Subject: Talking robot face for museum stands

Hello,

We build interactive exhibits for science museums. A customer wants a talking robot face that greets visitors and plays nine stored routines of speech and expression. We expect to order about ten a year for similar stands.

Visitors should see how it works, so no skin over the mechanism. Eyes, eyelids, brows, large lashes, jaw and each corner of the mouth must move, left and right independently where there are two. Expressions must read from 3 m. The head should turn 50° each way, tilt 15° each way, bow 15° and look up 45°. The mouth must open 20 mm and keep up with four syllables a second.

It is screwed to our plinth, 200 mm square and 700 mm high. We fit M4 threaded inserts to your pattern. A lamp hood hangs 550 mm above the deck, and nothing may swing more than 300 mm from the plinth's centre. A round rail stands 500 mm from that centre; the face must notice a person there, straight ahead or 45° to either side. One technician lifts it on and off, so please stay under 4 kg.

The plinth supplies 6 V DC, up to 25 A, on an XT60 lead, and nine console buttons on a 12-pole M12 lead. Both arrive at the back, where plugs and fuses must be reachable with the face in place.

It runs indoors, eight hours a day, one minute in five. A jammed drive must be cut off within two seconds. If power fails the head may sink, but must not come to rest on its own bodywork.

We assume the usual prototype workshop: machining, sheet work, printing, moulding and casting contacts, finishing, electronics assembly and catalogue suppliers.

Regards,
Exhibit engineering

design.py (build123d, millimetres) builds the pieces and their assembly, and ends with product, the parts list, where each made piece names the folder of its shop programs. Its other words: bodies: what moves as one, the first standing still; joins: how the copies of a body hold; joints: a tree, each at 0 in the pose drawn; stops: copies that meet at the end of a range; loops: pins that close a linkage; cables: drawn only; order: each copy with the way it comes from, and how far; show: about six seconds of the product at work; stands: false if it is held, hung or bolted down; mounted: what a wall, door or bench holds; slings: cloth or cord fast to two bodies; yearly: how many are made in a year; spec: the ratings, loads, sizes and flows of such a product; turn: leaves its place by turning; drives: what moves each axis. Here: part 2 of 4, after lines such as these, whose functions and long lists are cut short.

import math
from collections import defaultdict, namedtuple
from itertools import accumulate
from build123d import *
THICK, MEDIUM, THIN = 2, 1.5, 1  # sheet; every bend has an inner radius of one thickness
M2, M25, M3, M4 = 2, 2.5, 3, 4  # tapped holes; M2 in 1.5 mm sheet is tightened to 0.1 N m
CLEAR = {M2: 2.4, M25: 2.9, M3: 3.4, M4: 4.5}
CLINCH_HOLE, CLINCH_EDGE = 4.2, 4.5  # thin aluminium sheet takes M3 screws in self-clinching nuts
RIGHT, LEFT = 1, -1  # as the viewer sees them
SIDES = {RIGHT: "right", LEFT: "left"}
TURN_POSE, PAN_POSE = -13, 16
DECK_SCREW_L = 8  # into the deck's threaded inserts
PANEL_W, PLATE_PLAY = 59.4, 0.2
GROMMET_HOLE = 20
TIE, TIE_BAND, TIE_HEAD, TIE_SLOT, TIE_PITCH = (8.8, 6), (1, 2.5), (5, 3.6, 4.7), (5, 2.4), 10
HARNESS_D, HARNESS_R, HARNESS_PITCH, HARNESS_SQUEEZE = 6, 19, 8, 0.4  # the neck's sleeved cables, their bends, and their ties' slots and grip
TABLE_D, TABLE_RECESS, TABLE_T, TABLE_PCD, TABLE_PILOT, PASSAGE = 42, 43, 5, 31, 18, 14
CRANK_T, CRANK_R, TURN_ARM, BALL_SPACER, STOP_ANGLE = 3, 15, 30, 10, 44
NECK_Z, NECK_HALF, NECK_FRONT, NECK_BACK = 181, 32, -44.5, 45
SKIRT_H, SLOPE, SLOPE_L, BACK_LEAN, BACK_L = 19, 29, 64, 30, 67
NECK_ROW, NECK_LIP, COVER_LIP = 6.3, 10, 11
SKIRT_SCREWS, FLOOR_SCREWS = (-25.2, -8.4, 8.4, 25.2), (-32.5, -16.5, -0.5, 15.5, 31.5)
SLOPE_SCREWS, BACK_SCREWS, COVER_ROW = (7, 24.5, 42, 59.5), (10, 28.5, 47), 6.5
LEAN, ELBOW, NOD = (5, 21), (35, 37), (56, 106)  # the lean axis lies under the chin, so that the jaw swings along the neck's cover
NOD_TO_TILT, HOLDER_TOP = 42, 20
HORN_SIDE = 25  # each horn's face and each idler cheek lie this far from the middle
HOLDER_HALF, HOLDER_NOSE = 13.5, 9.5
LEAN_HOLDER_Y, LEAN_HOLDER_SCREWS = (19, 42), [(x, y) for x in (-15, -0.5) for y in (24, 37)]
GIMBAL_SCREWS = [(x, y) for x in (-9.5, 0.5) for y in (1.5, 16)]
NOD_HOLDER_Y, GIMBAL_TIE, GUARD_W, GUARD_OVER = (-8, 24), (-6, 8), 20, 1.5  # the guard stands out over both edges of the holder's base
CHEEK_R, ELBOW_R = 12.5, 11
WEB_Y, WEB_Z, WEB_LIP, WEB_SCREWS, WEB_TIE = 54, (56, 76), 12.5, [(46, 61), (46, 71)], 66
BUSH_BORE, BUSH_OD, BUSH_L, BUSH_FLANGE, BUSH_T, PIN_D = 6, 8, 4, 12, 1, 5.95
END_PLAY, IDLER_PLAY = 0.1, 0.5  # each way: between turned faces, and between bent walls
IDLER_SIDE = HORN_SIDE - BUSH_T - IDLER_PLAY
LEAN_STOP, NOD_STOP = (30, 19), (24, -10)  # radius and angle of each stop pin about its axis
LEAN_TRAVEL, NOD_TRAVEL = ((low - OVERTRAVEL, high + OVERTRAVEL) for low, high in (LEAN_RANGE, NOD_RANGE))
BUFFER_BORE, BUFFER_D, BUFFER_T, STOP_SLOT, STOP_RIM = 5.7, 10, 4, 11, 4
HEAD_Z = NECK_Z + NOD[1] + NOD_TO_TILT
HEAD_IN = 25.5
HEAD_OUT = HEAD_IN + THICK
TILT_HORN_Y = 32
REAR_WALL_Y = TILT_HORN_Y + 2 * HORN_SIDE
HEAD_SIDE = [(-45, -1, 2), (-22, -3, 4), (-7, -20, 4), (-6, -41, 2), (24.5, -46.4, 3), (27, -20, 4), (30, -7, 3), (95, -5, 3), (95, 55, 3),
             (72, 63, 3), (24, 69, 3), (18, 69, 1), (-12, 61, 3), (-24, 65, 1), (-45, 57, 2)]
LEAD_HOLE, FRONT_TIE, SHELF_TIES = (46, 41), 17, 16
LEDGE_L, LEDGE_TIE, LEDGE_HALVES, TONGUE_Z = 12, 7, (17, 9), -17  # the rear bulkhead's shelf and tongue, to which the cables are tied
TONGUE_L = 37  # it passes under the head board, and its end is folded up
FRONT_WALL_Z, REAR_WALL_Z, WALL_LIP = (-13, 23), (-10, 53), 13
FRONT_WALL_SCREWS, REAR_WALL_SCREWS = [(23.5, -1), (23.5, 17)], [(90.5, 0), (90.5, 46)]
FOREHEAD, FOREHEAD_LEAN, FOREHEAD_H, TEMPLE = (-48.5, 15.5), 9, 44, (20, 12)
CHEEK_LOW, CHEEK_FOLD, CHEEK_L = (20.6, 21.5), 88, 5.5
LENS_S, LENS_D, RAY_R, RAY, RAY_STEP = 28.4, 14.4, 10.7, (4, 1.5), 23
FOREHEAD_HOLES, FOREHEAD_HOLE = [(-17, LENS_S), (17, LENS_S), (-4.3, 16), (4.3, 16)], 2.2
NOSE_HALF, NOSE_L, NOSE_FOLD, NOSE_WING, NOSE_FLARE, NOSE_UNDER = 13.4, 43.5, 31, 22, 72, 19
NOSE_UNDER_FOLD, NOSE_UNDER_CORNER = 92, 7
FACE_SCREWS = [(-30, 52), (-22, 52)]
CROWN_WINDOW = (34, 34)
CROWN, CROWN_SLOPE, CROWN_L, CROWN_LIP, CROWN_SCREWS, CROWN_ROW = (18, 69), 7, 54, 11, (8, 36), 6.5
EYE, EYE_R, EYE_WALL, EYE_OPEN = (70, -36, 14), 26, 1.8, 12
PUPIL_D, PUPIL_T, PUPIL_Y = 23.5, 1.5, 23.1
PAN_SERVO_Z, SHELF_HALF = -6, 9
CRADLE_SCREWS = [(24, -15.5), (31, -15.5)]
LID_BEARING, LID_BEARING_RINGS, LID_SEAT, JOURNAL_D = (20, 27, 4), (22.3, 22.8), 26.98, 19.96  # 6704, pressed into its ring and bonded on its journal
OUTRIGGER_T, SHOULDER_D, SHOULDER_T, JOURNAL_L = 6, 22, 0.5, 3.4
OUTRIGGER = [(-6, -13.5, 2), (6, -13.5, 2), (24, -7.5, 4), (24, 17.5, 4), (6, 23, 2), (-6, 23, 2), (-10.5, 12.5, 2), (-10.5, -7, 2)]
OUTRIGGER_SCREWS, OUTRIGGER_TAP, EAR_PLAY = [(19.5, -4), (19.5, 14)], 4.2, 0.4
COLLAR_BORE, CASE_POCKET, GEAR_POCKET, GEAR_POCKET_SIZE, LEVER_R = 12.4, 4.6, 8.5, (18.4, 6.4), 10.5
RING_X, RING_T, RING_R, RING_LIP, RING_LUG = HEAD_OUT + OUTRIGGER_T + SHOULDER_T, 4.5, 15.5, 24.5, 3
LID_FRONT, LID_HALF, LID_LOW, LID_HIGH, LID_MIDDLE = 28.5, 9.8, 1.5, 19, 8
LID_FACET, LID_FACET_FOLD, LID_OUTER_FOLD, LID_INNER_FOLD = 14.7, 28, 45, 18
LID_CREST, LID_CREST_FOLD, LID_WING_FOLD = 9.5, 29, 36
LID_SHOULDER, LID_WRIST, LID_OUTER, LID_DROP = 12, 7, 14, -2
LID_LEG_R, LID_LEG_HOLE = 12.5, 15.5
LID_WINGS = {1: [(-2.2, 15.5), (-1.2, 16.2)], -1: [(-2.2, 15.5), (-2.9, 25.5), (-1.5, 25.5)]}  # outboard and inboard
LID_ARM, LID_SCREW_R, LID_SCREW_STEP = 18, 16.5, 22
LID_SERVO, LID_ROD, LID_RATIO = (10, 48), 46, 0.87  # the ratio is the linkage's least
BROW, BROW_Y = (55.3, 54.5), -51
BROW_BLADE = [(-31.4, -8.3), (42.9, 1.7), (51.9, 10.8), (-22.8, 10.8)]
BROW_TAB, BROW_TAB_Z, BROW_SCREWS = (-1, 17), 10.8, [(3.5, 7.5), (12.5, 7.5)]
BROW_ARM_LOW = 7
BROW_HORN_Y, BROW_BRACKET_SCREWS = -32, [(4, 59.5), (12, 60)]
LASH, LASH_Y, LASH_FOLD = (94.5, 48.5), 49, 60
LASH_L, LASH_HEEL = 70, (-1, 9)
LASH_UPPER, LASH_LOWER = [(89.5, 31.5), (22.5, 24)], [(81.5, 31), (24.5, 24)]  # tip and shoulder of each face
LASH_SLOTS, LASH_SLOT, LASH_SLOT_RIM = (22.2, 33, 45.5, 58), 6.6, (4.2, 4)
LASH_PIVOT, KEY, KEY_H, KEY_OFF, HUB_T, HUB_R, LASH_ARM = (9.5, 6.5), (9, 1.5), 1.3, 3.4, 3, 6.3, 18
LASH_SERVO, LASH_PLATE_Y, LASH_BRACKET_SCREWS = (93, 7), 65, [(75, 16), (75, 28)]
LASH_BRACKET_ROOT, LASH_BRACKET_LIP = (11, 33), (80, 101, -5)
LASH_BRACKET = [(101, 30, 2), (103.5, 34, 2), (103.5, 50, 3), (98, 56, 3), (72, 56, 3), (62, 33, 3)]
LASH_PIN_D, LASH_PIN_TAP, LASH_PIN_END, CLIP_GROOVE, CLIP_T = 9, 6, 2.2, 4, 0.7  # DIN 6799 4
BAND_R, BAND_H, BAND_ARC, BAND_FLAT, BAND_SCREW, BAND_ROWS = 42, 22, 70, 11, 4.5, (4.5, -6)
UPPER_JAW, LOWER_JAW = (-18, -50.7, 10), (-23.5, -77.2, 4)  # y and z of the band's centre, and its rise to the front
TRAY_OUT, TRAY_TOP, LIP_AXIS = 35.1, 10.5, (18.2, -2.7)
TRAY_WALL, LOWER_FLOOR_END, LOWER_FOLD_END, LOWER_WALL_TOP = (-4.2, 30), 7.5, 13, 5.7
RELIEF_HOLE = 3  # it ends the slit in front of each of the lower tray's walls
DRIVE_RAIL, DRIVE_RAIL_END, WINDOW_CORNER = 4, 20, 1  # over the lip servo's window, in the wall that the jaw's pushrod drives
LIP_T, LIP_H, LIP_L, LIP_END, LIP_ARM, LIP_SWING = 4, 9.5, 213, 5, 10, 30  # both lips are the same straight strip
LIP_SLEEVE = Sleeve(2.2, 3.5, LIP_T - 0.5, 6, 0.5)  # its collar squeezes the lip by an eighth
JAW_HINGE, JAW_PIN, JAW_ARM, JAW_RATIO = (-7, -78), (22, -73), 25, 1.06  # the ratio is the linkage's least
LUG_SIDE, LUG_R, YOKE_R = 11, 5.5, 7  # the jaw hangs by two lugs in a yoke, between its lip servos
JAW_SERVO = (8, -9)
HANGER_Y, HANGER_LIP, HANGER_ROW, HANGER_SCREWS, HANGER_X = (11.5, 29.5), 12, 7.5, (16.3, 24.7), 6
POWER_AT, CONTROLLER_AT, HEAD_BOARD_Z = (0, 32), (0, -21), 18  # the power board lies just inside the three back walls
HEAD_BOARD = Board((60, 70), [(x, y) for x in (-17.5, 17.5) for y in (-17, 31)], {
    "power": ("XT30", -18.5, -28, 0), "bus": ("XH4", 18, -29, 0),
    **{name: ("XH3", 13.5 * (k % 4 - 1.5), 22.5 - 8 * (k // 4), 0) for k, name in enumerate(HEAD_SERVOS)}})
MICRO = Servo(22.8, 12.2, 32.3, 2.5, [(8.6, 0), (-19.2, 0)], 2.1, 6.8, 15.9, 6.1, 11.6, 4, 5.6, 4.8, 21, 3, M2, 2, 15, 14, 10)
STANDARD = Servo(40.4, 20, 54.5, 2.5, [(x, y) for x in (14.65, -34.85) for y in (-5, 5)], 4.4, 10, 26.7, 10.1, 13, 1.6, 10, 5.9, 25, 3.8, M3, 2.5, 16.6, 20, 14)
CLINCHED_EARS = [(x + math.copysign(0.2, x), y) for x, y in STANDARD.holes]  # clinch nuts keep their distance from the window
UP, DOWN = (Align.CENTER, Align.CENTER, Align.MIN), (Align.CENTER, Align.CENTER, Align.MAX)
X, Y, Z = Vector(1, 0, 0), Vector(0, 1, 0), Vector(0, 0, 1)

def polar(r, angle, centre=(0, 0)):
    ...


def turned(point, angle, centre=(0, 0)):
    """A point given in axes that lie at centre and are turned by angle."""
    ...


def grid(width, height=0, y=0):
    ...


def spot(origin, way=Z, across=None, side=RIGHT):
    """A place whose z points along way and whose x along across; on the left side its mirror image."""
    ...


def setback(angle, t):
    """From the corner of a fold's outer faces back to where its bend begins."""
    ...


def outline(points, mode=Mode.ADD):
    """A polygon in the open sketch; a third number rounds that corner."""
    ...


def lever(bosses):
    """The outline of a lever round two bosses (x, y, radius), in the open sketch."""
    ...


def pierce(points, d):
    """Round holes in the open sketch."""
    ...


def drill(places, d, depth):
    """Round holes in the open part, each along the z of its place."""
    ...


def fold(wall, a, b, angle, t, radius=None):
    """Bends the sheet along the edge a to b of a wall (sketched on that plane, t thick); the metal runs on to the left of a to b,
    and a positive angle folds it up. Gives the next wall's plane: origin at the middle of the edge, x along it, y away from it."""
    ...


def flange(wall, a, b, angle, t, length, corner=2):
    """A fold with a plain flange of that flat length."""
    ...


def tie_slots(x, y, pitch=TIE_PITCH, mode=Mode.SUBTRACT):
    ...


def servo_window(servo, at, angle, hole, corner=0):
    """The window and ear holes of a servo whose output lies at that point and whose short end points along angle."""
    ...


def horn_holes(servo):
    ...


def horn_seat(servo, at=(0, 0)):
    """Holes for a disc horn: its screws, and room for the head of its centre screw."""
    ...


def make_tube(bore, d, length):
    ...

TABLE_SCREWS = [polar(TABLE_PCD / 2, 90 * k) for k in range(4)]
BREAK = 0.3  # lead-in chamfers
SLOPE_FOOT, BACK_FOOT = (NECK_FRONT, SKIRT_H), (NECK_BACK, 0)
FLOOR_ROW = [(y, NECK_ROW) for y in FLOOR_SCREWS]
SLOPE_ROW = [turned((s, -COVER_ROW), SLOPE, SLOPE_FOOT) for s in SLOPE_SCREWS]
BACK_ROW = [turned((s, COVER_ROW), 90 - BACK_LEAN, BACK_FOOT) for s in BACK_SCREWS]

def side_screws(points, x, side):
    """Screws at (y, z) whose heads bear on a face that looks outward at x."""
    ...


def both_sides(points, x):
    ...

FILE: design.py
def make_neck_floor():
    edge, front, back = NECK_HALF - 2 * THICK, NECK_FRONT + MEDIUM + 2 * THICK, NECK_BACK - 3
    first, last = FLOOR_SCREWS[0] - 4.5, FLOOR_SCREWS[-1] + 4.5
    with BuildPart() as floor:
        with BuildSketch():
            half = [(edge + 1.5, front), (edge + 1.5, first - 1.5), (edge - 1.5, first - 1.5), (edge - 1.5, first), (edge, first), (edge, back, 2)]
            outline(half + [(-x, *rest) for x, *rest in reversed(half)])
            Circle(TABLE_PILOT / 2 + PLATE_PLAY, mode=Mode.SUBTRACT)
            pierce(TABLE_SCREWS, CLEAR[M3])
            pierce(LEAN_HOLDER_SCREWS, M3)
        extrude(amount=THICK)
        flange(Plane.XY, (edge, last), (edge, first), 90, THICK, NECK_LIP - 2 * THICK)
        flange(Plane.XY, (-edge, first), (-edge, last), 90, THICK, NECK_LIP - 2 * THICK)
        flange(Plane.XY, (edge + 1.5, front), (-edge - 1.5, front), 90, THICK, NECK_LIP - 2 * THICK)
        drill(both_sides(FLOOR_ROW, NECK_HALF), M3, THICK)
        drill([spot((x, NECK_FRONT + MEDIUM, NECK_ROW), Y) for x in SKIRT_SCREWS], M3, THICK)
    return floor.part


def make_neck_side():
    brow, crest = polar(SLOPE_L, SLOPE, SLOPE_FOOT), polar(BACK_L, 90 - BACK_LEAN, BACK_FOOT)
    with BuildPart() as plate:
        with BuildSketch():
            outline([(NECK_FRONT, 0, 2), (*BACK_FOOT, 2), (*crest, 2), (crest[0] - 22, crest[1], 3), (crest[0] - 28, brow[1], 3), (*brow, 3), (*SLOPE_FOOT, 2)])
            pierce(FLOOR_ROW + SLOPE_ROW + BACK_ROW, CLEAR[M3])
        extrude(amount=MEDIUM)
    return plate.part


def make_neck_front():
    edge, knee, lip = NECK_HALF - 2 * MEDIUM, setback(90 - SLOPE, MEDIUM), COVER_LIP - 2 * MEDIUM
    skirt, first = Plane((0, NECK_FRONT + MEDIUM, 0), x_dir=X, z_dir=-Y), SLOPE_SCREWS[0] - CLINCH_EDGE - knee
    with BuildPart() as cover:
        with BuildSketch(skirt):
            half = [(NECK_HALF - 0.2, 0.5, 2), (NECK_HALF - 0.2, SKIRT_H - knee - 1, 1), (edge, SKIRT_H - knee - 1), (edge, SKIRT_H - knee)]
            outline(half + [(-x, *rest) for x, *rest in reversed(half)])
            pierce([(x, NECK_ROW) for x in SKIRT_SCREWS], CLEAR[M3])
        extrude(amount=MEDIUM)
        slope = flange(skirt, (-edge, SKIRT_H - knee), (edge, SKIRT_H - knee), SLOPE - 90, MEDIUM, SLOPE_L - knee, 0)
        flange(slope, (edge, SLOPE_L - knee), (edge, first), -90, MEDIUM, lip)
        flange(slope, (-edge, first), (-edge, SLOPE_L - knee), -90, MEDIUM, lip)
        drill(both_sides(SLOPE_ROW, NECK_HALF), CLINCH_HOLE, MEDIUM)
    return cover.part


def make_neck_back():
    edge, lip, first = NECK_HALF - 2 * MEDIUM, COVER_LIP - 2 * MEDIUM, BACK_SCREWS[0] - CLINCH_EDGE
    back = Plane((0, *BACK_FOOT), x_dir=X, z_dir=(0, *polar(1, 180 - BACK_LEAN)))
    with BuildPart() as cover:
        with BuildSketch(back):
            outline([(-edge, 1.5), (edge, 1.5), (edge, BACK_L - 1), (-edge, BACK_L - 1)])
        extrude(amount=MEDIUM)
        flange(back, (edge, BACK_L - 1), (edge, first), 90, MEDIUM, lip)
        flange(back, (-edge, first), (-edge, BACK_L - 1), 90, MEDIUM, lip)
        drill(both_sides(BACK_ROW, NECK_HALF), CLINCH_HOLE, MEDIUM)
    return cover.part


# ================================================================ lean link and gimbal
EAR_SIDE = HORN_SIDE - STANDARD.horn_top  # the face that the lean and nod servos' ears lie on
HOLDER_X = (-IDLER_SIDE + 2 * THICK, EAR_SIDE - 2 * THICK)  # the flat of their holders' bases
SERVO_FAR, SERVO_NEAR = -39.5, 19.5  # the ends of a wall round a standard servo
LEAN_PIN, NOD_PIN = polar(*LEAN_STOP, LEAN), polar(*NOD_STOP)


def make_lean_holder():
    (left, right), (front, back), root = HOLDER_X, LEAN_HOLDER_Y, 3 * THICK
    base = Plane.XY.offset(THICK)
    with BuildPart() as holder:
        with BuildSketch(base):
            outline([(left, front), (right, front), (right, back), (left, back)])
            pierce(LEAN_HOLDER_SCREWS, CLEAR[M3])
        extrude(amount=THICK)
        fold(base, (right, back), (right, front), 90, THICK)
        with BuildSketch(Plane.YZ.offset(EAR_SIDE - THICK)):
            round_servo = [(-SERVO_FAR, -HOLDER_NOSE, 2), (-SERVO_FAR, HOLDER_NOSE, 2), (-SERVO_FAR - 5, HOLDER_HALF, 2), (5 - SERVO_NEAR, HOLDER_HALF, 2),
                           (-SERVO_NEAR, HOLDER_NOSE, 2), (-SERVO_NEAR, -HOLDER_NOSE, 2)]
            outline([(front, root), (back, root), *[turned(p, 0, LEAN) for p in round_servo], (LEAN[0] + 5 - SERVO_NEAR, root + 1, 2), (front, root + 1)])
            servo_window(STANDARD, LEAN, 180, M4)
        extrude(amount=THICK)
        fold(base, (left, front), (left, back), 90, THICK)
        with BuildSketch(Plane.YZ.offset(-IDLER_SIDE)):
            outline([(front, root), (back, root), (back, LEAN_PIN[1] + 8, 6), (LEAN[0] - 8, LEAN[1] + 7, 6), (LEAN[0] - 8, LEAN[1] - 7, 6), (front, root + 1)])
            pierce([LEAN, LEAN_PIN], M3)
        extrude(amount=THICK)
    return holder.part


def stop_arc(centre, stop, swing):
    """The middle line of a slot whose ends the pin's buffer meets at the two ends of its swing."""
    (r, angle), (low, high) = stop, swing
    short = math.degrees((STOP_SLOT - BUFFER_D) / 2 / r)
    return Edge.make_three_point_arc(*[polar(r, angle + a, centre) for a in (low + short, (low + high) / 2, high - short)])


def make_link_cheek(driven):
    with BuildPart() as cheek:
        with BuildSketch():
            lever([(*LEAN, CHEEK_R), (*ELBOW, ELBOW_R)])
            lever([(*ELBOW, ELBOW_R), (*NOD, CHEEK_R)])
            if driven:
                horn_seat(STANDARD, LEAN)
                horn_seat(STANDARD, NOD)
            else:
                for centre, arc in ((LEAN, stop_arc(LEAN, LEAN_STOP, [-a for a in LEAN_TRAVEL[::-1]])), (NOD, stop_arc(NOD, NOD_STOP, NOD_TRAVEL))):
                    for end in arc.vertices():
                        lever([(*centre, CHEEK_R), (end.X, end.Y, STOP_SLOT / 2 + STOP_RIM)])
                    SlotArc(arc, STOP_SLOT + 2 * STOP_RIM)
                    SlotArc(arc, STOP_SLOT, mode=Mode.SUBTRACT)
                pierce([LEAN, NOD], BUSH_OD)
            pierce(WEB_SCREWS, CLEAR[M3])
        extrude(amount=THICK)
    return cheek.part


def make_buffer():
    return make_tube(BUFFER_BORE, BUFFER_D, BUFFER_T)


def make_link_web():
    edge, (low, high) = HORN_SIDE - 2 * THICK, WEB_Z
    back = Plane((0, WEB_Y, 0), x_dir=X, z_dir=-Y)
    with BuildPart() as web:
        with BuildSketch(back):
            outline([(-edge, low), (edge, low), (edge, high), (-edge, high)])
            tie_slots(0, WEB_TIE, HARNESS_PITCH)
        extrude(amount=THICK)
        flange(back, (edge, high), (edge, low), 90, THICK, WEB_LIP - 2 * THICK)
        flange(back, (-edge, low), (-edge, high), 90, THICK, WEB_LIP - 2 * THICK)
        drill(both_sides(WEB_SCREWS, HORN_SIDE), CLINCH_HOLE, THICK)
    return web.part


def make_nod_holder():
    """The origin lies on the nod axis."""
    (left, right), (front, back), root = HOLDER_X, NOD_HOLDER_Y, HOLDER_TOP - 2 * THICK
    base = Plane.XY.offset(HOLDER_TOP - THICK)
    with BuildPart() as holder:
        with BuildSketch(base):
            outline([(left, front), (right, front), (right, back), (left, back)])
            pierce(GIMBAL_SCREWS, M3)
            tie_slots(*GIMBAL_TIE, HARNESS_PITCH)
        extrude(amount=THICK)
        fold(base, (right, back), (right, front), -90, THICK)
        with BuildSketch(Plane.YZ.offset(EAR_SIDE - THICK)):
            outline([(back, root), (front, root), (front, root - 1), (-SERVO_NEAR + 5, root - 1, 2), (-SERVO_NEAR, HOLDER_NOSE, 2), (-SERVO_NEAR, -HOLDER_NOSE, 2), (-SERVO_NEAR + 5, -HOLDER_HALF, 2),
                     (-SERVO_FAR, -HOLDER_HALF, 2), (-SERVO_FAR, HOLDER_NOSE, 2), (-SERVO_FAR - 7, root - 1, 2), (back, root - 1)])
            servo_window(STANDARD, (0, 0), 180, M4)
        extrude(amount=THICK)
        fold(base, (left, front), (left, back), -90, THICK)
        with BuildSketch(Plane.YZ.offset(-IDLER_SIDE)):
            outline([(back, root), (front, root), (front, -8, 6), (NOD_PIN[0] + 6, NOD_PIN[1] - 7, 6), (NOD_PIN[0] + 6, 2, 6), (back, root - 1)])
            pierce([(0, 0), NOD_PIN], M3)
        extrude(amount=THICK)
    return holder.part


def make_cable_guard():
    """It is stuck under the nod holder's base, and keeps the harness off the steel's edges and the screws' tips."""
    front, back = NOD_HOLDER_Y
    with BuildPart() as guard:
        with BuildSketch():
            RectangleRounded(GUARD_W, back - front + 2 * GUARD_OVER, 2)
            tie_slots(0, 0, HARNESS_PITCH)
        extrude(amount=THIN)
    return guard.part


def make_tilt_holder():
    """The origin lies on the tilt axis, over the nod axis."""
    ears, idler = TILT_HORN_Y + STANDARD.horn_top - NOD[0], TILT_HORN_Y + HORN_SIDE + IDLER_SIDE - NOD[0]
    base, half = Plane.XY.offset(HOLDER_TOP - NOD_TO_TILT), HOLDER_HALF
    front, back, root = ears + 2 * THICK, idler - 2 * THICK, HOLDER_TOP - NOD_TO_TILT + 2 * THICK
    with BuildPart() as holder:
        with BuildSketch(base):
            outline([(-half, front), (half, front), (half, back), (-half, back)])
            pierce(GIMBAL_SCREWS, CLEAR[M3])
            tie_slots(*GIMBAL_TIE, HARNESS_PITCH)
        extrude(amount=THICK)
        fold(base, (half, front), (-half, front), 90, THICK)
        with BuildSketch(Plane.XZ.offset(-ears - THICK)):
            outline([(-half, root), (half, root), (half, -SERVO_FAR - 8, 2), (HOLDER_NOSE, -SERVO_FAR, 2), (-HOLDER_NOSE, -SERVO_FAR, 2), (-half, -SERVO_FAR - 8, 2)])
            servo_window(STANDARD, (0, 0), -90, M4)
        extrude(amount=THICK)
        fold(base, (-half, back), (half, back), 90, THICK)
        with BuildSketch(Plane.XZ.offset(-idler)):
            outline([(-half, root), (half, root), (half, root + 5, 3), (7, 8, 6), (-7, 8, 6), (-half, root + 5, 3)])
            pierce([(0, 0)], M3)
        extrude(amount=THICK)
    return holder.part


def make_sleeve(size):
    """A screw clamps it to a wall at z = 0; a bush runs on it, or a lip lies on it, under the collar."""
    bore, d, length, collar, t = size
    lead = min(BREAK, (d - bore) / 6)
    with BuildPart() as sleeve:
        with BuildSketch(Plane.XZ):
            outline([(bore / 2, 0), (d / 2 - lead, 0), (d / 2, lead), (d / 2, length), (collar / 2, length), (collar / 2, length + t), (bore / 2, length + t)])
        revolve(axis=Axis.Z)
    return sleeve.part


# ================================================================ head frame
def jaw_point(jaw, y, z):
    """A point of a jaw, as (y, z) of the head."""
    return turned((y, z), -jaw[2], jaw[:2])


CROWN_ROW_AT = [turned((s, -CROWN_ROW), -CROWN_SLOPE, CROWN) for s in CROWN_SCREWS]
HANGER_ROW_AT = [jaw_point(UPPER_JAW, y, TRAY_TOP + HANGER_ROW) for y in HANGER_SCREWS]
OUTRIGGER_ROW_AT = [turned(p, 0, EYE[1:]) for p in OUTRIGGER_SCREWS]
JAW_SERVO_NUTS = [turned(p, -90, JAW_SERVO) for p in CLINCHED_EARS]
HEAD_POSTS = [(x, HEAD_BOARD_Z + z) for x, z in HEAD_BOARD.holes]


def make_head_side():
    with BuildPart() as plate:
        with BuildSketch():
            outline(HEAD_SIDE)
            with Locations((EYE[1], EYE[2] + MICRO.length / 2 - MICRO.near)):  # the eye's tilt servo passes through with its ears
                RectangleRounded(MICRO.width + 2 * EAR_PLAY, MICRO.ears + 2 * EAR_PLAY, 1, mode=Mode.SUBTRACT)
            servo_window(MICRO, LID_SERVO, 180, M2)
            servo_window(STANDARD, JAW_SERVO, -90, CLINCH_HOLE)
            pierce(FRONT_WALL_SCREWS + REAR_WALL_SCREWS + HANGER_ROW_AT + FACE_SCREWS + CROWN_ROW_AT, CLEAR[M3])
            pierce(LASH_BRACKET_SCREWS + OUTRIGGER_ROW_AT, CLINCH_HOLE)
            pierce(BROW_BRACKET_SCREWS, M2)
            pierce([LEAD_HOLE], GROMMET_HOLE)  # for the leads of the eye and the brow
        extrude(amount=THICK)
    return plate.part


def make_front_bulkhead():
    edge, (low, high) = HEAD_IN - 2 * THICK, FRONT_WALL_Z
    wall = Plane((0, TILT_HORN_Y, 0), x_dir=X, z_dir=-Y)
    with BuildPart() as bulkhead:
        with BuildSketch(wall):
            outline([(-edge, low), (edge, low), (edge, high), (-edge, high)])
            horn_seat(STANDARD)
            tie_slots(0, FRONT_TIE)
        extrude(amount=THICK)
        flange(wall, (edge, high), (edge, low), 90, THICK, WALL_LIP - 2 * THICK)
        flange(wall, (-edge, low), (-edge, high), 90, THICK, WALL_LIP - 2 * THICK)
        drill(both_sides(FRONT_WALL_SCREWS, HEAD_IN), CLINCH_HOLE, THICK)
    return bulkhead.part


def make_rear_bulkhead():
    edge, (low, high) = HEAD_IN - 2 * THICK, REAR_WALL_Z
    wall, (shelf, tongue) = Plane((0, REAR_WALL_Y, 0), x_dir=-X, z_dir=Y), LEDGE_HALVES
    with BuildPart() as bulkhead:
        with BuildSketch(wall):
            outline([(-edge, low), (-tongue, low, 2), (-tongue, TONGUE_Z), (tongue, TONGUE_Z), (tongue, low, 2), (edge, low), (edge, high), (-edge, high)])
            pierce([(0, 0)], BUSH_OD)
            pierce(HEAD_POSTS, CLEAR[M3])
            with Locations((0, (low + high) / 2 + 4)):
                RectangleRounded(26, 28, 4, mode=Mode.SUBTRACT)
        extrude(amount=THICK)
        flange(wall, (edge, high), (edge, low), 90, THICK, WALL_LIP - 2 * THICK)
        flange(wall, (-edge, low), (-edge, high), 90, THICK, WALL_LIP - 2 * THICK)
        under_board = flange(wall, (tongue, TONGUE_Z), (-tongue, TONGUE_Z), 90, THICK, TONGUE_L, 0)
        for parent, half, root, ties, pitch in ((wall, shelf, high, grid(SHELF_TIES), TIE_PITCH), (under_board, tongue, TONGUE_L, [(0, 0)], HARNESS_PITCH)):
            with BuildSketch(flange(parent, (-half, root), (half, root), 90, THICK, LEDGE_L)):
                for x, _ in ties:
                    tie_slots(x, LEDGE_TIE, pitch, Mode.ADD)
            extrude(amount=THICK, mode=Mode.SUBTRACT)
        drill(both_sides(REAR_WALL_SCREWS, HEAD_IN), CLINCH_HOLE, THICK)
    return bulkhead.part


def make_face_plate():
    half, nose_half, top = HEAD_IN - 2 * THIN, NOSE_HALF - setback(NOSE_FLARE, THIN), FOREHEAD_H - setback(90 - FOREHEAD_LEAN, THIN)
    forehead = Plane((0, *FOREHEAD), x_dir=X, z_dir=(0, *polar(1, 180 - FOREHEAD_LEAN))).offset(-THIN)
    cheek_low, cheek_top = CHEEK_LOW, (half - 0.1, top - 1)
    with BuildPart() as face:
        with BuildSketch(forehead):
            right = [(nose_half, 0), (NOSE_HALF, 0.6), TEMPLE, (cheek_low[0] + 0.9, cheek_low[1] - 1.2), (cheek_low[0], cheek_low[1] - 1), cheek_low, cheek_top, (half - 0.1, top)]
            outline(right + [(-x, s) for x, s in reversed(right)])
            with Locations((0, LENS_S)):
                Circle(LENS_D / 2, mode=Mode.SUBTRACT)
                for start in (0, 180):
                    with PolarLocations(RAY_R, 5, start - 2 * RAY_STEP, 4 * RAY_STEP, endpoint=True):
                        SlotOverall(*RAY, mode=Mode.SUBTRACT)
            pierce(FOREHEAD_HOLES, FOREHEAD_HOLE)
        extrude(amount=THIN)
        flange(forehead, cheek_top, cheek_low, -CHEEK_FOLD, THIN, CHEEK_L)
        flange(forehead, (-cheek_low[0], cheek_low[1]), (-cheek_top[0], cheek_top[1]), -CHEEK_FOLD, THIN, CHEEK_L)
        # the roof, with a tab for each side plate
        roof = fold(forehead, (0.1 - half, top), (half - 0.1, top), FOREHEAD_LEAN - 90, THIN)
        first, last = (FACE_SCREWS[k][0] + end - roof.origin.Y for k, end in ((0, -CLINCH_EDGE), (1, CLINCH_EDGE)))
        with BuildSketch(roof):
            right = [(half - 0.1, 0), (half - 0.1, first - 1), (half, first), (half, last)]
            outline(right + [(-x, s) for x, s in reversed(right)])
        extrude(amount=THIN)
        tab = roof.origin.Z - THIN - FACE_SCREWS[0][1] + CLINCH_EDGE
        flange(roof, (half, last), (half, first), -90, THIN, tab)
        flange(roof, (-half, first), (-half, last), -90, THIN, tab)
        drill(both_sides(FACE_SCREWS, HEAD_IN), CLINCH_HOLE, THIN)
        # the nose, its wings and its underside
        length = NOSE_L - setback(NOSE_UNDER_FOLD, THIN)
        nose = flange(forehead, (nose_half, 0), (-nose_half, 0), NOSE_FOLD, THIN, length, 0)
        flange(nose, (-nose_half, length), (nose_half, length), -NOSE_UNDER_FOLD, THIN, NOSE_UNDER, NOSE_UNDER_CORNER)
        for end in (1, -1):
            root = [(end * nose_half, length), (end * nose_half, 1.5)][::end]
            with BuildSketch(fold(nose, *root, -NOSE_FLARE, THIN)):
                tip = -end * (length - 1.5) / 2
                outline([(-tip, 0), (tip, 0), (tip, NOSE_WING, 0.5), (-tip, 0.6)])
            extrude(amount=THIN)
    return face.part


def make_crown():
    edge = HEAD_IN - 2 * THIN
    roof = Plane((0, *CROWN), x_dir=X, z_dir=(0, *polar(1, 90 - CROWN_SLOPE))).offset(-THIN)
    with BuildPart() as crown:
        with BuildSketch(roof):
            outline([(-edge, 0), (edge, 0), (edge, CROWN_L), (-edge, CROWN_L)])
            with Locations((0, CROWN_L / 2)):
                RectangleRounded(*CROWN_WINDOW, 2, mode=Mode.SUBTRACT)
        extrude(amount=THIN)
        flange(roof, (edge, CROWN_L), (edge, 0), -90, THIN, CROWN_LIP - 2 * THIN, 1)
        flange(roof, (-edge, 0), (-edge, CROWN_L), -90, THIN, CROWN_LIP - 2 * THIN, 1)
        drill(both_sides(CROWN_ROW_AT, HEAD_IN), CLINCH_HOLE, THIN)
    return crown.part


# ================================================================ eyes and lids
def make_outrigger(side):
    """It carries the eye's tilt servo and the lid's bearing. x runs backward and y upward from the eye's axis; z = 0 lies on the side plate."""
    middle, seat = MICRO.length / 2 - MICRO.near, OUTRIGGER_T + SHOULDER_T
    with BuildPart() as outrigger:
        with BuildSketch():
            outline(OUTRIGGER)
            pierce(OUTRIGGER_SCREWS, CLEAR[M3])
        extrude(amount=OUTRIGGER_T)
        Cylinder(SHOULDER_D / 2, seat, align=UP)
        Cylinder(JOURNAL_D / 2, seat + JOURNAL_L, align=UP)
        chamfer(outrigger.edges().group_by(Axis.Z)[-1], BREAK)
        with BuildSketch():  # room for the servo's case, its gear cover and its collar
            with Locations((0, middle)):
                RectangleRounded(MICRO.width + 2 * EAR_PLAY, MICRO.length + 2 * EAR_PLAY, 1.6)
        extrude(amount=CASE_POCKET, mode=Mode.SUBTRACT)
        with BuildSketch():
            with Locations((0, GEAR_POCKET_SIZE[0] / 2 - GEAR_POCKET_SIZE[1] / 2)):
                SlotOverall(*GEAR_POCKET_SIZE, rotation=90)
        extrude(amount=GEAR_POCKET, mode=Mode.SUBTRACT)
        Hole(COLLAR_BORE / 2)
        drill([Pos(0, -x) for x, _ in MICRO.holes], M2, OUTRIGGER_TAP)
        if side == LEFT:
            mirror(about=Plane.YZ, mode=Mode.REPLACE)
    return outrigger.part

LID_BALL_AT, LID_SCREW_AT = polar(LID_ARM, 90 + LID_MIDDLE), polar(LID_SCREW_R, 90 + LID_MIDDLE + LID_SCREW_STEP)  # (y, z) on a lid whose front stands upright
RING_HOLES = [(LID_ARM, 0)] + [polar(LID_SCREW_R, end * LID_SCREW_STEP) for end in (1, -1)]


def make_lid_ring():
    """Its lug is symmetric, so that it serves both sides; the bearing stops on its lip."""
    with BuildPart() as ring:
        with BuildSketch():
            for hole in RING_HOLES[1:]:
                lever([(0, 0, RING_R), (*hole, RING_LUG)])
                lever([(*RING_HOLES[0], RING_LUG), (*hole, RING_LUG)])
            pierce(RING_HOLES, M2)
        extrude(amount=RING_T)
        with Locations(spot((0, 0, 0), -Z)):
            CounterBoreHole(RING_LIP / 2, LID_SEAT / 2, LID_BEARING[2])
        chamfer(ring.faces().sort_by(Axis.Z)[0].inner_wires().sort_by(SortBy.LENGTH)[-1].edges(), BREAK)
    return ring.part


def make_eye_lever():
    (near, z), (far, _) = CRADLE_SCREWS
    with BuildPart() as arm:
        with BuildSketch():
            lever([(0, 0, LEVER_R), (near, z, 4.5)])
            with Locations(((near + far) / 2, z)):
                SlotCenterToCenter(far - near, 8)
            with Locations(Rot(0, 0, 90)):
                horn_seat(MICRO)
            pierce(CRADLE_SCREWS, M2)
        extrude(amount=THICK)
    return arm.part


LEVER_X = HEAD_OUT - MICRO.ear_t + MICRO.horn_top  # the face of a horn whose servo hangs behind the outrigger


def make_eye_cradle(side):
    """The origin is the eye's centre."""
    edge, shelf = LEVER_X + THICK + 2 * MEDIUM - EYE[0], Plane.XY.offset(PAN_SERVO_Z - MICRO.ear_t - MEDIUM)
    front, back, turn = CRADLE_SCREWS[0][0] - 4, CRADLE_SCREWS[1][0] + 4, EYE_R - 1
    with BuildPart() as cradle:
        with BuildSketch(shelf):
            outline([(SHELF_HALF, -EYE_OPEN, 4), (SHELF_HALF, back, 8), (edge, back), (edge, front), (edge + 3, front, 2), (edge + 8, turn, 2), (-SHELF_HALF, turn, 2), (-SHELF_HALF, -EYE_OPEN, 4)])
            servo_window(MICRO, (0, 0), -90, M2)
        extrude(amount=MEDIUM)
        flange(shelf, (edge, front), (edge, back), -90, MEDIUM, 8)
        drill([spot((edge - MEDIUM, *p), X) for p in CRADLE_SCREWS], CLEAR[M2], MEDIUM)
        if side == LEFT:
            mirror(about=Plane.YZ, mode=Mode.REPLACE)
    return cradle.part


def make_eyeball():
    """It looks along -y, and is open at the back for its cradle."""
    floor, seat = PAN_SERVO_Z - MICRO.horn_top, PUPIL_Y - PUPIL_T
    with BuildPart() as ball:
        Sphere(EYE_R, rotation=(90, 0, 0))
        with BuildPart(mode=Mode.SUBTRACT):
            Sphere(EYE_R - EYE_WALL, rotation=(90, 0, 0))
            split(bisect_by=Plane.XY.offset(floor))
            split(bisect_by=Plane.XZ.offset(seat - EYE_WALL), keep=Keep.BOTTOM)
        split(bisect_by=Plane.XZ.offset(-EYE_OPEN))
        split(bisect_by=Plane.XZ.offset(PUPIL_Y - 0.4), keep=Keep.BOTTOM)
        drill([spot((0, -PUPIL_Y, 0), Y)], PUPIL_D + 0.3, PUPIL_T)
        drill([Pos(0, 0, floor)], 5, 2)  # for the head of the horn's screw
        with Locations(*[spot((x, 0, -EYE_R), -Z) for x, _ in horn_holes(MICRO)]):
            CounterBoreHole(CLEAR[M2] / 2, 2.2, EYE_R + floor - THICK, EYE_R + floor)
    return ball.part


def make_pupil():
    with BuildPart() as pupil:
        Cylinder(PUPIL_D / 2, PUPIL_T, align=UP)
    return pupil.part


def make_lid(side):
    """The origin is the eye's centre; the front facet stands upright, and +x is outboard."""
    front, leg_x = Plane((0, -LID_FRONT, 0), x_dir=X, z_dir=-Y), RING_X + RING_T + THIN - EYE[0]
    half, high = LID_HALF - setback(LID_FACET_FOLD, THIN), LID_HIGH - setback(LID_CREST_FOLD, THIN)

    def facet(wall, reach, top, angle, shape, end):
        """Folds an upright edge of a wall inward; shape gives the new facet as (reach, height), from that edge and from the eye's centre."""
        rise = (top - LID_LOW) / 2
        root = [(end * reach, top), (end * reach, LID_LOW)][::end]
        plane = fold(wall, *root, -angle, THIN)
        upright = Plane(plane.from_local_coords((end * (rise + LID_LOW), 0)), x_dir=end * plane.y_dir, z_dir=plane.z_dir)
        with BuildSketch(upright) as leaf:
            outline([(0, top), (0, LID_LOW)] + [(end * s, *rest) for s, *rest in shape])
        extrude(leaf.sketch, amount=THIN)
        return upright

    with BuildPart() as lid:
        with BuildSketch(front):
            outline([(-half, LID_LOW), (half, LID_LOW), (half, high), (-half, high)])
        extrude(amount=THIN)
        cheeks = {end: facet(front, half, high - 0.6, LID_FACET_FOLD, [(LID_FACET, LID_LOW), (LID_FACET, LID_SHOULDER)], end) for end in (1, -1)}
        facet(cheeks[1], LID_FACET, LID_SHOULDER, LID_OUTER_FOLD, [(LID_OUTER, LID_DROP, 0.3), (LID_OUTER, LID_DROP + 2, 0.5)], 1)
        slant = LID_FACET_FOLD + LID_INNER_FOLD
        start = cheeks[-1].from_local_coords((-LID_FACET, 0)).X - THIN * (math.sin(math.radians(slant)) - math.sin(math.radians(LID_FACET_FOLD)))
        reach = (start - leg_x - THIN * (1 - math.sin(math.radians(slant)))) / math.cos(math.radians(slant))
        inner = facet(cheeks[-1], LID_FACET, LID_SHOULDER, LID_INNER_FOLD, [(reach, LID_DROP), (reach, LID_WRIST)], -1)
        leg = fold(inner, (-reach, LID_DROP), (-reach, LID_WRIST), slant - 90, THIN)
        with BuildSketch(Plane.YZ.offset(leg_x - THIN)):
            y = leg.origin.Y
            outline([(y, LID_WRIST), (y, LID_DROP), (y + THIN, LID_DROP, 0.5), (y + THIN, -LID_LEG_R, 8), (LID_LEG_R, -LID_LEG_R, LID_LEG_R), (LID_LEG_R, LID_LEG_R / 2, 10),
                     (LID_BALL_AT[0] + 2, LID_BALL_AT[1] + 4.5, 3), (y + THIN, LID_SCREW_AT[1] + 2.5, 3), (y + THIN, LID_WRIST, 0.5)])
            pierce([(0, 0)], LID_LEG_HOLE)
            pierce([LID_SCREW_AT, LID_BALL_AT], CLEAR[M2])
        extrude(amount=THIN)
        # the crest, and the wings that close it against the facets
        crest = flange(front, (-half, high), (half, high), -LID_CREST_FOLD, THIN, LID_CREST, 0)
        for end in (1, -1):
            root = [(end * half, LID_CREST), (end * half, 0.6)][::end]
            with BuildSketch(fold(crest, *root, -LID_WING_FOLD, THIN)):
                mid = (LID_CREST + 0.6) / 2
                outline([(end * (mid - s), out) for s, out in [(LID_CREST, 0), (0.6, 0), *LID_WINGS[end]]])
            extrude(amount=THIN)
        if side == LEFT:
            mirror(about=Plane.YZ, mode=Mode.REPLACE)
    return lid.part


# ================================================================ brows and lashes
BROW_TAB_SCREWS = [(x, BROW_Y + y) for x, y in BROW_SCREWS]


def make_brow(side):
    """The origin lies on the brow's axis; +x is outboard."""
    blade, (first, last), neck = Plane((0, BROW_Y, 0), x_dir=X, z_dir=-Y), BROW_TAB, BROW_TAB_Z - MEDIUM
    with BuildPart() as brow:
        with BuildSketch(blade):
            outline([(*p, 0.3) for p in BROW_BLADE])
            with Locations(((first + last) / 2, neck)):  # reliefs beside the tab
                Rectangle(last - first + 0.8, 2 * MEDIUM, align=(Align.CENTER, Align.MIN), mode=Mode.SUBTRACT)
        extrude(amount=MEDIUM)
        flange(blade, (first, neck), (last, neck), -90, MEDIUM, BROW_SCREWS[0][1] + 2.5)
        drill([Pos(*p, BROW_TAB_Z) for p in BROW_TAB_SCREWS], M2, 2 * MEDIUM)
        if side == LEFT:
            mirror(about=Plane.YZ, mode=Mode.REPLACE)
    return brow.part


def make_brow_arm(side):
    wall, (first, last), neck = Plane((0, BROW_HORN_Y, 0), x_dir=X, z_dir=-Y), BROW_TAB, BROW_TAB_Z - 2 * MEDIUM
    with BuildPart() as arm:
        with BuildSketch(wall):
            outline([(first, neck), (first, neck - 0.5), (-8.5, 3.5, 2), (-8.5, -BROW_ARM_LOW, 4), (8.5, -BROW_ARM_LOW, 4), (last, neck - 4, 2), (last, neck)])
            horn_seat(MICRO)
        extrude(amount=MEDIUM)
        flange(wall, (first, neck), (last, neck), 90, MEDIUM, BROW_HORN_Y - BROW_Y - 2 * MEDIUM - 2)
        drill([Pos(*p, BROW_TAB_Z) for p in BROW_TAB_SCREWS], CLEAR[M2], 2 * MEDIUM)
        if side == LEFT:
            mirror(about=Plane.YZ, mode=Mode.REPLACE)
    return arm.part


def make_brow_bracket(side):
    face_y, root, (low, high) = BROW_HORN_Y + MICRO.horn_top, HEAD_OUT + 2 * MEDIUM, (BROW[1] - 9, BROW[1] + 9)
    wall = Plane((0, face_y + MEDIUM, 0), x_dir=X, z_dir=-Y)
    with BuildPart() as bracket:
        with BuildSketch(wall):
            outline([(root, low), (BROW[0] + 12, low, 3), (BROW[0] + 12, high, 3), (root, high)])
            servo_window(MICRO, BROW, 0, M2)
        extrude(amount=MEDIUM)
        leg = fold(wall, (root, low), (root, high), -90, MEDIUM)
        with BuildSketch(Plane.YZ.offset(HEAD_OUT)):
            y, end, step = leg.origin.Y, BROW_BRACKET_SCREWS[1][0] + 4, LID_SERVO[1] + MICRO.width / 2 + 1.5
            outline([(y, low), (y + 3, low, 2), (y + 11, step, 2), (end, step, 2), (end, high, 2), (y, high)])
            pierce(BROW_BRACKET_SCREWS, CLEAR[M2])
        extrude(amount=MEDIUM)
        if side == LEFT:
            mirror(about=Plane.YZ, mode=Mode.REPLACE)
    return bracket.part


def lash_leaf(flip, tip, shoulder):
    """One of the blade's two faces, in the open sketch; its sizes count from the fold's corner."""
    start = setback(LASH_FOLD, THIN)
    at = lambda x, y, *r: (x, flip * (y - start), *r)
    outline([at(0, start), at(LASH_L, start), at(*tip, 0.3), at(*shoulder, 1), at(*LASH_HEEL, 1)])
    slope, skew = (tip[1] - shoulder[1]) / (tip[0] - shoulder[0]), 0.85 * (tip[0] - LASH_L) / tip[1]
    low, rim = LASH_SLOT_RIM
    reach = lambda foot: (shoulder[1] - rim - low + slope * (foot - shoulder[0])) / (1 - slope * skew)
    for x in LASH_SLOTS:
        outline([at(x, low), at(x + LASH_SLOT, low), *[at(foot + reach(foot) * skew, low + reach(foot)) for foot in (x + LASH_SLOT, x)]], Mode.SUBTRACT)
    with Locations(at(*LASH_PIVOT)):
        Circle(CLEAR[M25] / 2, mode=Mode.SUBTRACT)
        with Locations((0, KEY_OFF), (0, -KEY_OFF)):  # one on each side of the pivot
            SlotOverall(KEY[0] + 0.3, KEY[1] + 0.2, mode=Mode.SUBTRACT)


def make_lash_blade(side):
    """x runs along the fold, and the lower face comes forward along z."""
    with BuildPart() as blade:
        with BuildSketch():
            lash_leaf(1, *LASH_UPPER)
        extrude(amount=THIN)
        lower = fold(Plane.XY, (LASH_L, 0), (0, 0), LASH_FOLD, THIN)
        with BuildSketch(Plane(lower.from_local_coords((LASH_L / 2, 0)), x_dir=X, z_dir=lower.z_dir)):
            lash_leaf(-1, *LASH_LOWER)
        extrude(amount=THIN)
        if side == LEFT:
            mirror(about=Plane.YZ, mode=Mode.REPLACE)
    return blade.part


def make_lash_hub():
    """Its two keys stand through the blade, which lies on z = 0."""
    with BuildPart() as hub:
        with BuildSketch():
            lever([(0, 0, HUB_R), (-LASH_ARM, 0, 3)])
            pierce([(0, 0)], CLEAR[M25])
            pierce([(-LASH_ARM, 0)], M2)
        extrude(amount=-HUB_T)
        with BuildSketch():
            with Locations((0, KEY_OFF), (0, -KEY_OFF)):
                SlotOverall(*KEY)
        extrude(amount=KEY_H)
    return hub.part


LASH_PIN_L, LASH_RUN = LASH_PLATE_Y - BUSH_T - END_PLAY - LASH_Y - HUB_T, BUSH_L + 2 * END_PLAY  # from the hub to the bush, and on to the clip


def make_lash_pin():
    r, groove = PIN_D / 2, LASH_PIN_L + LASH_RUN
    with BuildPart() as pin:
        with BuildSketch(Plane.XZ):
            outline([(0, 0), (LASH_PIN_D / 2, 0), (LASH_PIN_D / 2, LASH_PIN_L), (r, LASH_PIN_L), (r, groove), (CLIP_GROOVE / 2, groove), (CLIP_GROOVE / 2, groove + CLIP_T + END_PLAY),
                     (r, groove + CLIP_T + END_PLAY), (r, groove + LASH_PIN_END - BREAK), (r - BREAK, groove + LASH_PIN_END), (0, groove + LASH_PIN_END)])
        revolve(axis=Axis.Z)
        drill([Pos()], M25, LASH_PIN_TAP)
    return pin.part


def make_lash_bracket(side):
    wall, root = Plane((0, LASH_PLATE_Y + THICK, 0), x_dir=X, z_dir=-Y), HEAD_OUT + 2 * THICK
    (low, high), (first, last, foot) = LASH_BRACKET_ROOT, LASH_BRACKET_LIP
    with BuildPart() as bracket:
        with BuildSketch(wall):
            outline([(root, high), (root, low), (first - 14, low, 3), (first, foot + 1, 0), (first, foot), (last, foot), *LASH_BRACKET])
            servo_window(MICRO, LASH_SERVO, -90, M2)
            pierce([LASH], BUSH_OD)
        extrude(amount=THICK)
        flange(wall, (root, low), (root, high), -90, THICK, 12)
        flange(wall, (last, foot), (first, foot), 90, THICK, 7)
        drill(side_screws(LASH_BRACKET_SCREWS, HEAD_OUT, RIGHT), CLEAR[M3], THICK)
        if side == LEFT:
            mirror(about=Plane.YZ, mode=Mode.REPLACE)
    return bracket.part


# ================================================================ mouth
def band_flat(end):
    """The inner face of a jaw band's flat end: y runs along it from the arc, x is upright, z points outward."""
    out = Vector(*polar(1, end * BAND_ARC - 90))
    return Plane(out * BAND_R, x_dir=end * -Z, z_dir=out)


def band_screws(lift):
    return [Location(band_flat(end)) * Pos(-end * z, BAND_SCREW, lift) for end in (1, -1) for z in BAND_ROWS]


def make_band():
    """The origin is the centre of its arc; +z points away from the mouth."""
    with BuildPart() as band:
        with BuildSketch(Plane.XY.offset(-BAND_H / 2)):
            with BuildLine():
                arc = CenterArc((0, 0), BAND_R + THIN / 2, -90 - BAND_ARC, 2 * BAND_ARC)
            trace(line_width=THIN)
        extrude(amount=BAND_H)
        for end in (1, -1):
            with BuildSketch(band_flat(end)):
                outline([(-BAND_H / 2, 0), (BAND_H / 2, 0), (BAND_H / 2, BAND_FLAT, 1), (-BAND_H / 2, BAND_FLAT, 1)])
            extrude(amount=THIN)
        drill(band_screws(0), CLEAR[M2], 2 * THIN)
    return band.part


HANGER_SEATS = [(x, y) for x, _ in grid(2 * HANGER_X) for y in HANGER_SCREWS]


def in_lower_tray(point):
    """A point (y, z) of the head, on the lower tray, which lies upside down."""
    y, z = turned((point[0] - LOWER_JAW[0], point[1] - LOWER_JAW[1]), LOWER_JAW[2])
    return y, -z


def make_tray(lower):
    """It lies as its band does. The lower tray is cut away over the neck box; it has the hinge's lugs on a tongue, and a tail for the pushrod."""
    floor, edge, top = Plane.XY.offset(TRAY_TOP - THICK), TRAY_OUT - 2 * THICK, TRAY_TOP - 2 * THICK
    (front, back), bottom = TRAY_WALL, LIP_AXIS[1] - MICRO.width / 2 - 0.25 - THICK
    tab = [tuple(band_flat(1).from_local_coords((0, s, -2 * THICK)))[:2] for s in (0.8, BAND_SCREW + 3.5)]
    hinge, pin, tongue = in_lower_tray(JAW_HINGE), in_lower_tray(JAW_PIN), LUG_SIDE - 2 * THICK
    rear, lug = LOWER_FOLD_END if lower else back, (hinge[0] - LUG_R, hinge[0] + LUG_R)
    with BuildPart() as tray:
        with BuildSketch(floor):
            right = [(22, -28, 8), (tab[0][0] - 0.6, tab[0][1] - 1.5), *tab, (edge - 1.5, tab[1][1] + 0.6), (edge - 1.5, front), (edge, front), (edge, rear)]
            if lower:
                right += [(edge - 1.5, rear), (edge - 9, LOWER_FLOOR_END, 8), (tongue, LOWER_FLOOR_END, 3), (tongue, lug[1])]
            outline(right + [(-x, *rest) for x, *rest in reversed(right)])
            if lower:
                with Locations((0, -16)):
                    SlotOverall(28, 12, mode=Mode.SUBTRACT)
                pierce(grid(2 * (edge - 1.5), y=front - RELIEF_HOLE / 2), RELIEF_HOLE)
            else:
                with Locations((0, -7)):
                    RectangleRounded(40, 26, 6, mode=Mode.SUBTRACT)
                pierce(HANGER_SEATS, CLEAR[M3])
        extrude(amount=THICK)
        for end in (1, -1):
            flange(floor, *[(end * x, y) for x, y in tab][::-end], -90, THICK, top - BAND_ROWS[1] + 3)
            fold(floor, *[(end * edge, rear), (end * edge, front)][::end], -90, THICK)
            with BuildSketch(Plane.YZ.offset(TRAY_OUT - THICK if end > 0 else -TRAY_OUT)):
                brink, rail = [(DRIVE_RAIL_END, LOWER_WALL_TOP)] * lower + [(rear, top), (front, top)], bottom + THICK - DRIVE_RAIL
                if lower and end < 0:
                    outline([(back - 2, LOWER_WALL_TOP, 10), *brink, (front, rail, 2), (DRIVE_RAIL_END, rail, 10), (back + 2, bottom + 4, 10),
                             polar(CLINCH_EDGE, -120, pin), polar(CLINCH_EDGE, 75, pin)])
                    with Locations(pin):
                        Circle(CLINCH_EDGE)
                    pierce([pin], CLINCH_HOLE)
                else:
                    outline([(back, LOWER_WALL_TOP, 3)] * lower + [*brink, (front, bottom, 2), (back - 5, bottom, 4), (back, bottom + 5, 2)])
                servo_window(MICRO, LIP_AXIS, 0, M2, WINDOW_CORNER * lower)
            extrude(amount=THICK)
            if lower:
                fold(floor, *[(end * tongue, y) for y in lug][::-end], -90, THICK)
                with BuildSketch(Plane.YZ.offset(LUG_SIDE - THICK if end > 0 else -LUG_SIDE)):
                    outline([(lug[0], top), (lug[0], hinge[1] - LUG_R, LUG_R - 0.5), (lug[1], hinge[1] - LUG_R, LUG_R - 0.5), (lug[1], top)])
                    pierce([hinge], CLINCH_HOLE)
                extrude(amount=THICK)
        drill(band_screws(0), M2, THICK + 0.5)
    return tray.part


YOKE_SIDE = LUG_SIDE + IDLER_PLAY + BUSH_T


def make_yoke():
    """It lies as the upper band does, under the upper tray."""
    base, edge, (front, back) = Plane.XY.offset(TRAY_TOP - 2 * THICK), YOKE_SIDE - THICK, HANGER_Y
    hinge, root = turned((JAW_HINGE[0] - UPPER_JAW[0], JAW_HINGE[1] - UPPER_JAW[1]), UPPER_JAW[2]), TRAY_TOP - 3 * THICK
    with BuildPart() as yoke:
        with BuildSketch(base):
            outline([(-edge, front), (edge, front), (edge, back), (-edge, back)])
            pierce(HANGER_SEATS, CLEAR[M3])
        extrude(amount=THICK)
        for end in (1, -1):
            fold(base, *[(end * edge, back), (end * edge, front)][::end], -90, THICK)
            with BuildSketch(Plane.YZ.offset(YOKE_SIDE if end > 0 else -YOKE_SIDE - THICK)):
                outline([(back, root), (front, root), (hinge[0] - YOKE_R, hinge[1]), (hinge[0] + YOKE_R, hinge[1])])
                with Locations(hinge):
                    Circle(YOKE_R)
                pierce([hinge], BUSH_OD)
            extrude(amount=THICK)
    return yoke.part


def make_hanger():
    """It lies as the upper band does."""
    base, edge, (front, back) = Plane.XY.offset(TRAY_TOP), HEAD_IN - 2 * MEDIUM, HANGER_Y
    with BuildPart() as hanger:
        with BuildSketch(base):
            outline([(-edge, front), (edge, front), (edge, back), (-edge, back)])
            pierce(HANGER_SEATS, CLINCH_HOLE)
        extrude(amount=MEDIUM)
        flange(base, (edge, back), (edge, front), 90, MEDIUM, HANGER_LIP - 2 * MEDIUM)
        flange(base, (-edge, front), (-edge, back), 90, MEDIUM, HANGER_LIP - 2 * MEDIUM)
        drill(both_sides([(y, TRAY_TOP + HANGER_ROW) for y in HANGER_SCREWS], HEAD_IN), CLINCH_HOLE, MEDIUM)
    return hanger.part


LIP_R = TRAY_OUT + MICRO.horn_top  # inside; its ends lie on the horns


def lip_axis(jaw):
    return jaw_point(jaw, LIP_AXIS[0], LIP_AXIS[1] if jaw is UPPER_JAW else -LIP_AXIS[1])


def lip_start(jaw, lip):
    """The strip's left end: z runs along it, and x points into the mouth."""
    return Plane((-LIP_R - LIP_T / 2, *polar(-LIP_END, 180 - lip[LEFT], lip_axis(jaw))), x_dir=X, z_dir=(0, *polar(1, 180 - lip[LEFT])))


def lip_tail(lip):
    """The straight run to the right end."""
    return LIP_L - lip["run"] - sum(math.radians(angle) * radius for _, angle, radius in lip["bends"])


def make_lip(jaw, lip):
    """In the head's frame: the straight strip as its two horns bend it."""
    section = lip_start(jaw, lip).offset(lip["run"])
    with BuildPart() as strip:
        with BuildSketch(section):
            Rectangle(LIP_T, LIP_H)
        extrude(amount=-lip["run"])
        for toward, angle, radius in lip["bends"]:
            inward = section.x_dir.rotate(Axis((0, 0, 0), section.z_dir), toward)
            centre, hinge = section.origin + inward * radius, section.z_dir.cross(inward)
            with BuildSketch(section):
                Rectangle(LIP_T, LIP_H)
            revolve(axis=Axis(centre, hinge), revolution_arc=angle)
            swing = lambda v: v.rotate(Axis((0, 0, 0), hinge), angle)
            section = Plane(centre + swing(section.origin - centre), x_dir=swing(section.x_dir), z_dir=swing(section.z_dir))
        with BuildSketch(section):
            Rectangle(LIP_T, LIP_H)
        extrude(amount=lip_tail(lip))
        for side in SIDES:
            drill([spot((LIP_R + LIP_T / 2, *polar(r, 180 - lip[side], lip_axis(jaw))), X, side=side) for r in (0, LIP_ARM)], LIP_SLEEVE.d, LIP_T)
    return strip.part


# ================================================================ places, bodies and the order of assembly
PLACES, BODIES, SOCKETS, BOUGHT = defaultdict(list), defaultdict(list), {}, {}
JOINS, JOINTS, LOOPS, DRIVES, STOPS, RODS, SERVOS, PLUGS = [], [], [], [], [], {}, {}, {}
Model = namedtuple("Model", "title frame bought grams stall")
MICRO_SERVO = Model("Micro servo", MICRO, "hobby servo micro 13 g, metal gears, 0.18 N m", (12.7, 0.69), 0.18)
LIGHT_SERVO = Model("Standard servo", STANDARD, "hobby servo standard 55 g, metal gears, 1 N m", (53.8, 1.2), 1.0)
TILT_SERVO = Model("Digital servo", STANDARD, "hobby servo standard 60 g, digital, 180 deg, 2 N m", (58.8, 1.2), 2.0)
HEAVY_SERVO = Model("High-torque servo", STANDARD, "hobby servo standard 65 g, digital, 270 deg, 3.2 N m", (63.8, 1.2), 3.2)
HORNS = {"Micro disc horn": (MICRO, ()), "Micro short horn": (MICRO, (LIP_ARM,)), "Micro long horn": (MICRO, (LID_ARM,)),
         "Standard disc horn": (STANDARD, ()), "Standard arm horn": (STANDARD, (TURN_ARM,)), "Standard short horn": (STANDARD, (JAW_ARM,))}
NECK, HEAD = (Pos(0, 0, z) * Rot(0, 0, TURN_POSE) for z in (NECK_Z, HEAD_Z))
AT_ORIGIN, ON_DECK = Location(), Pos(0, 0, DECK_SCREW_L - MEDIUM)  # the tips of the deck screws lie at z = 0


def numbers(v):
    return [round(c, 4) + 0.0 for c in Vector(v)]


def point(place, p=(0, 0, 0)):
    return (place * Pos(*p)).position


def way(place, v=Z):
    return point(place, Vector(v)) - place.position


def located(p):
    return numbers(point(ON_DECK, p))


def copy(piece, body, place):
    PLACES[piece].append(place)
    BODIES[body].append(f"{piece}-{len(PLACES[piece])}")
    return BODIES[body][-1]


def placed(piece, shape):
    return [ON_DECK * place * shape for place in PLACES[piece]]
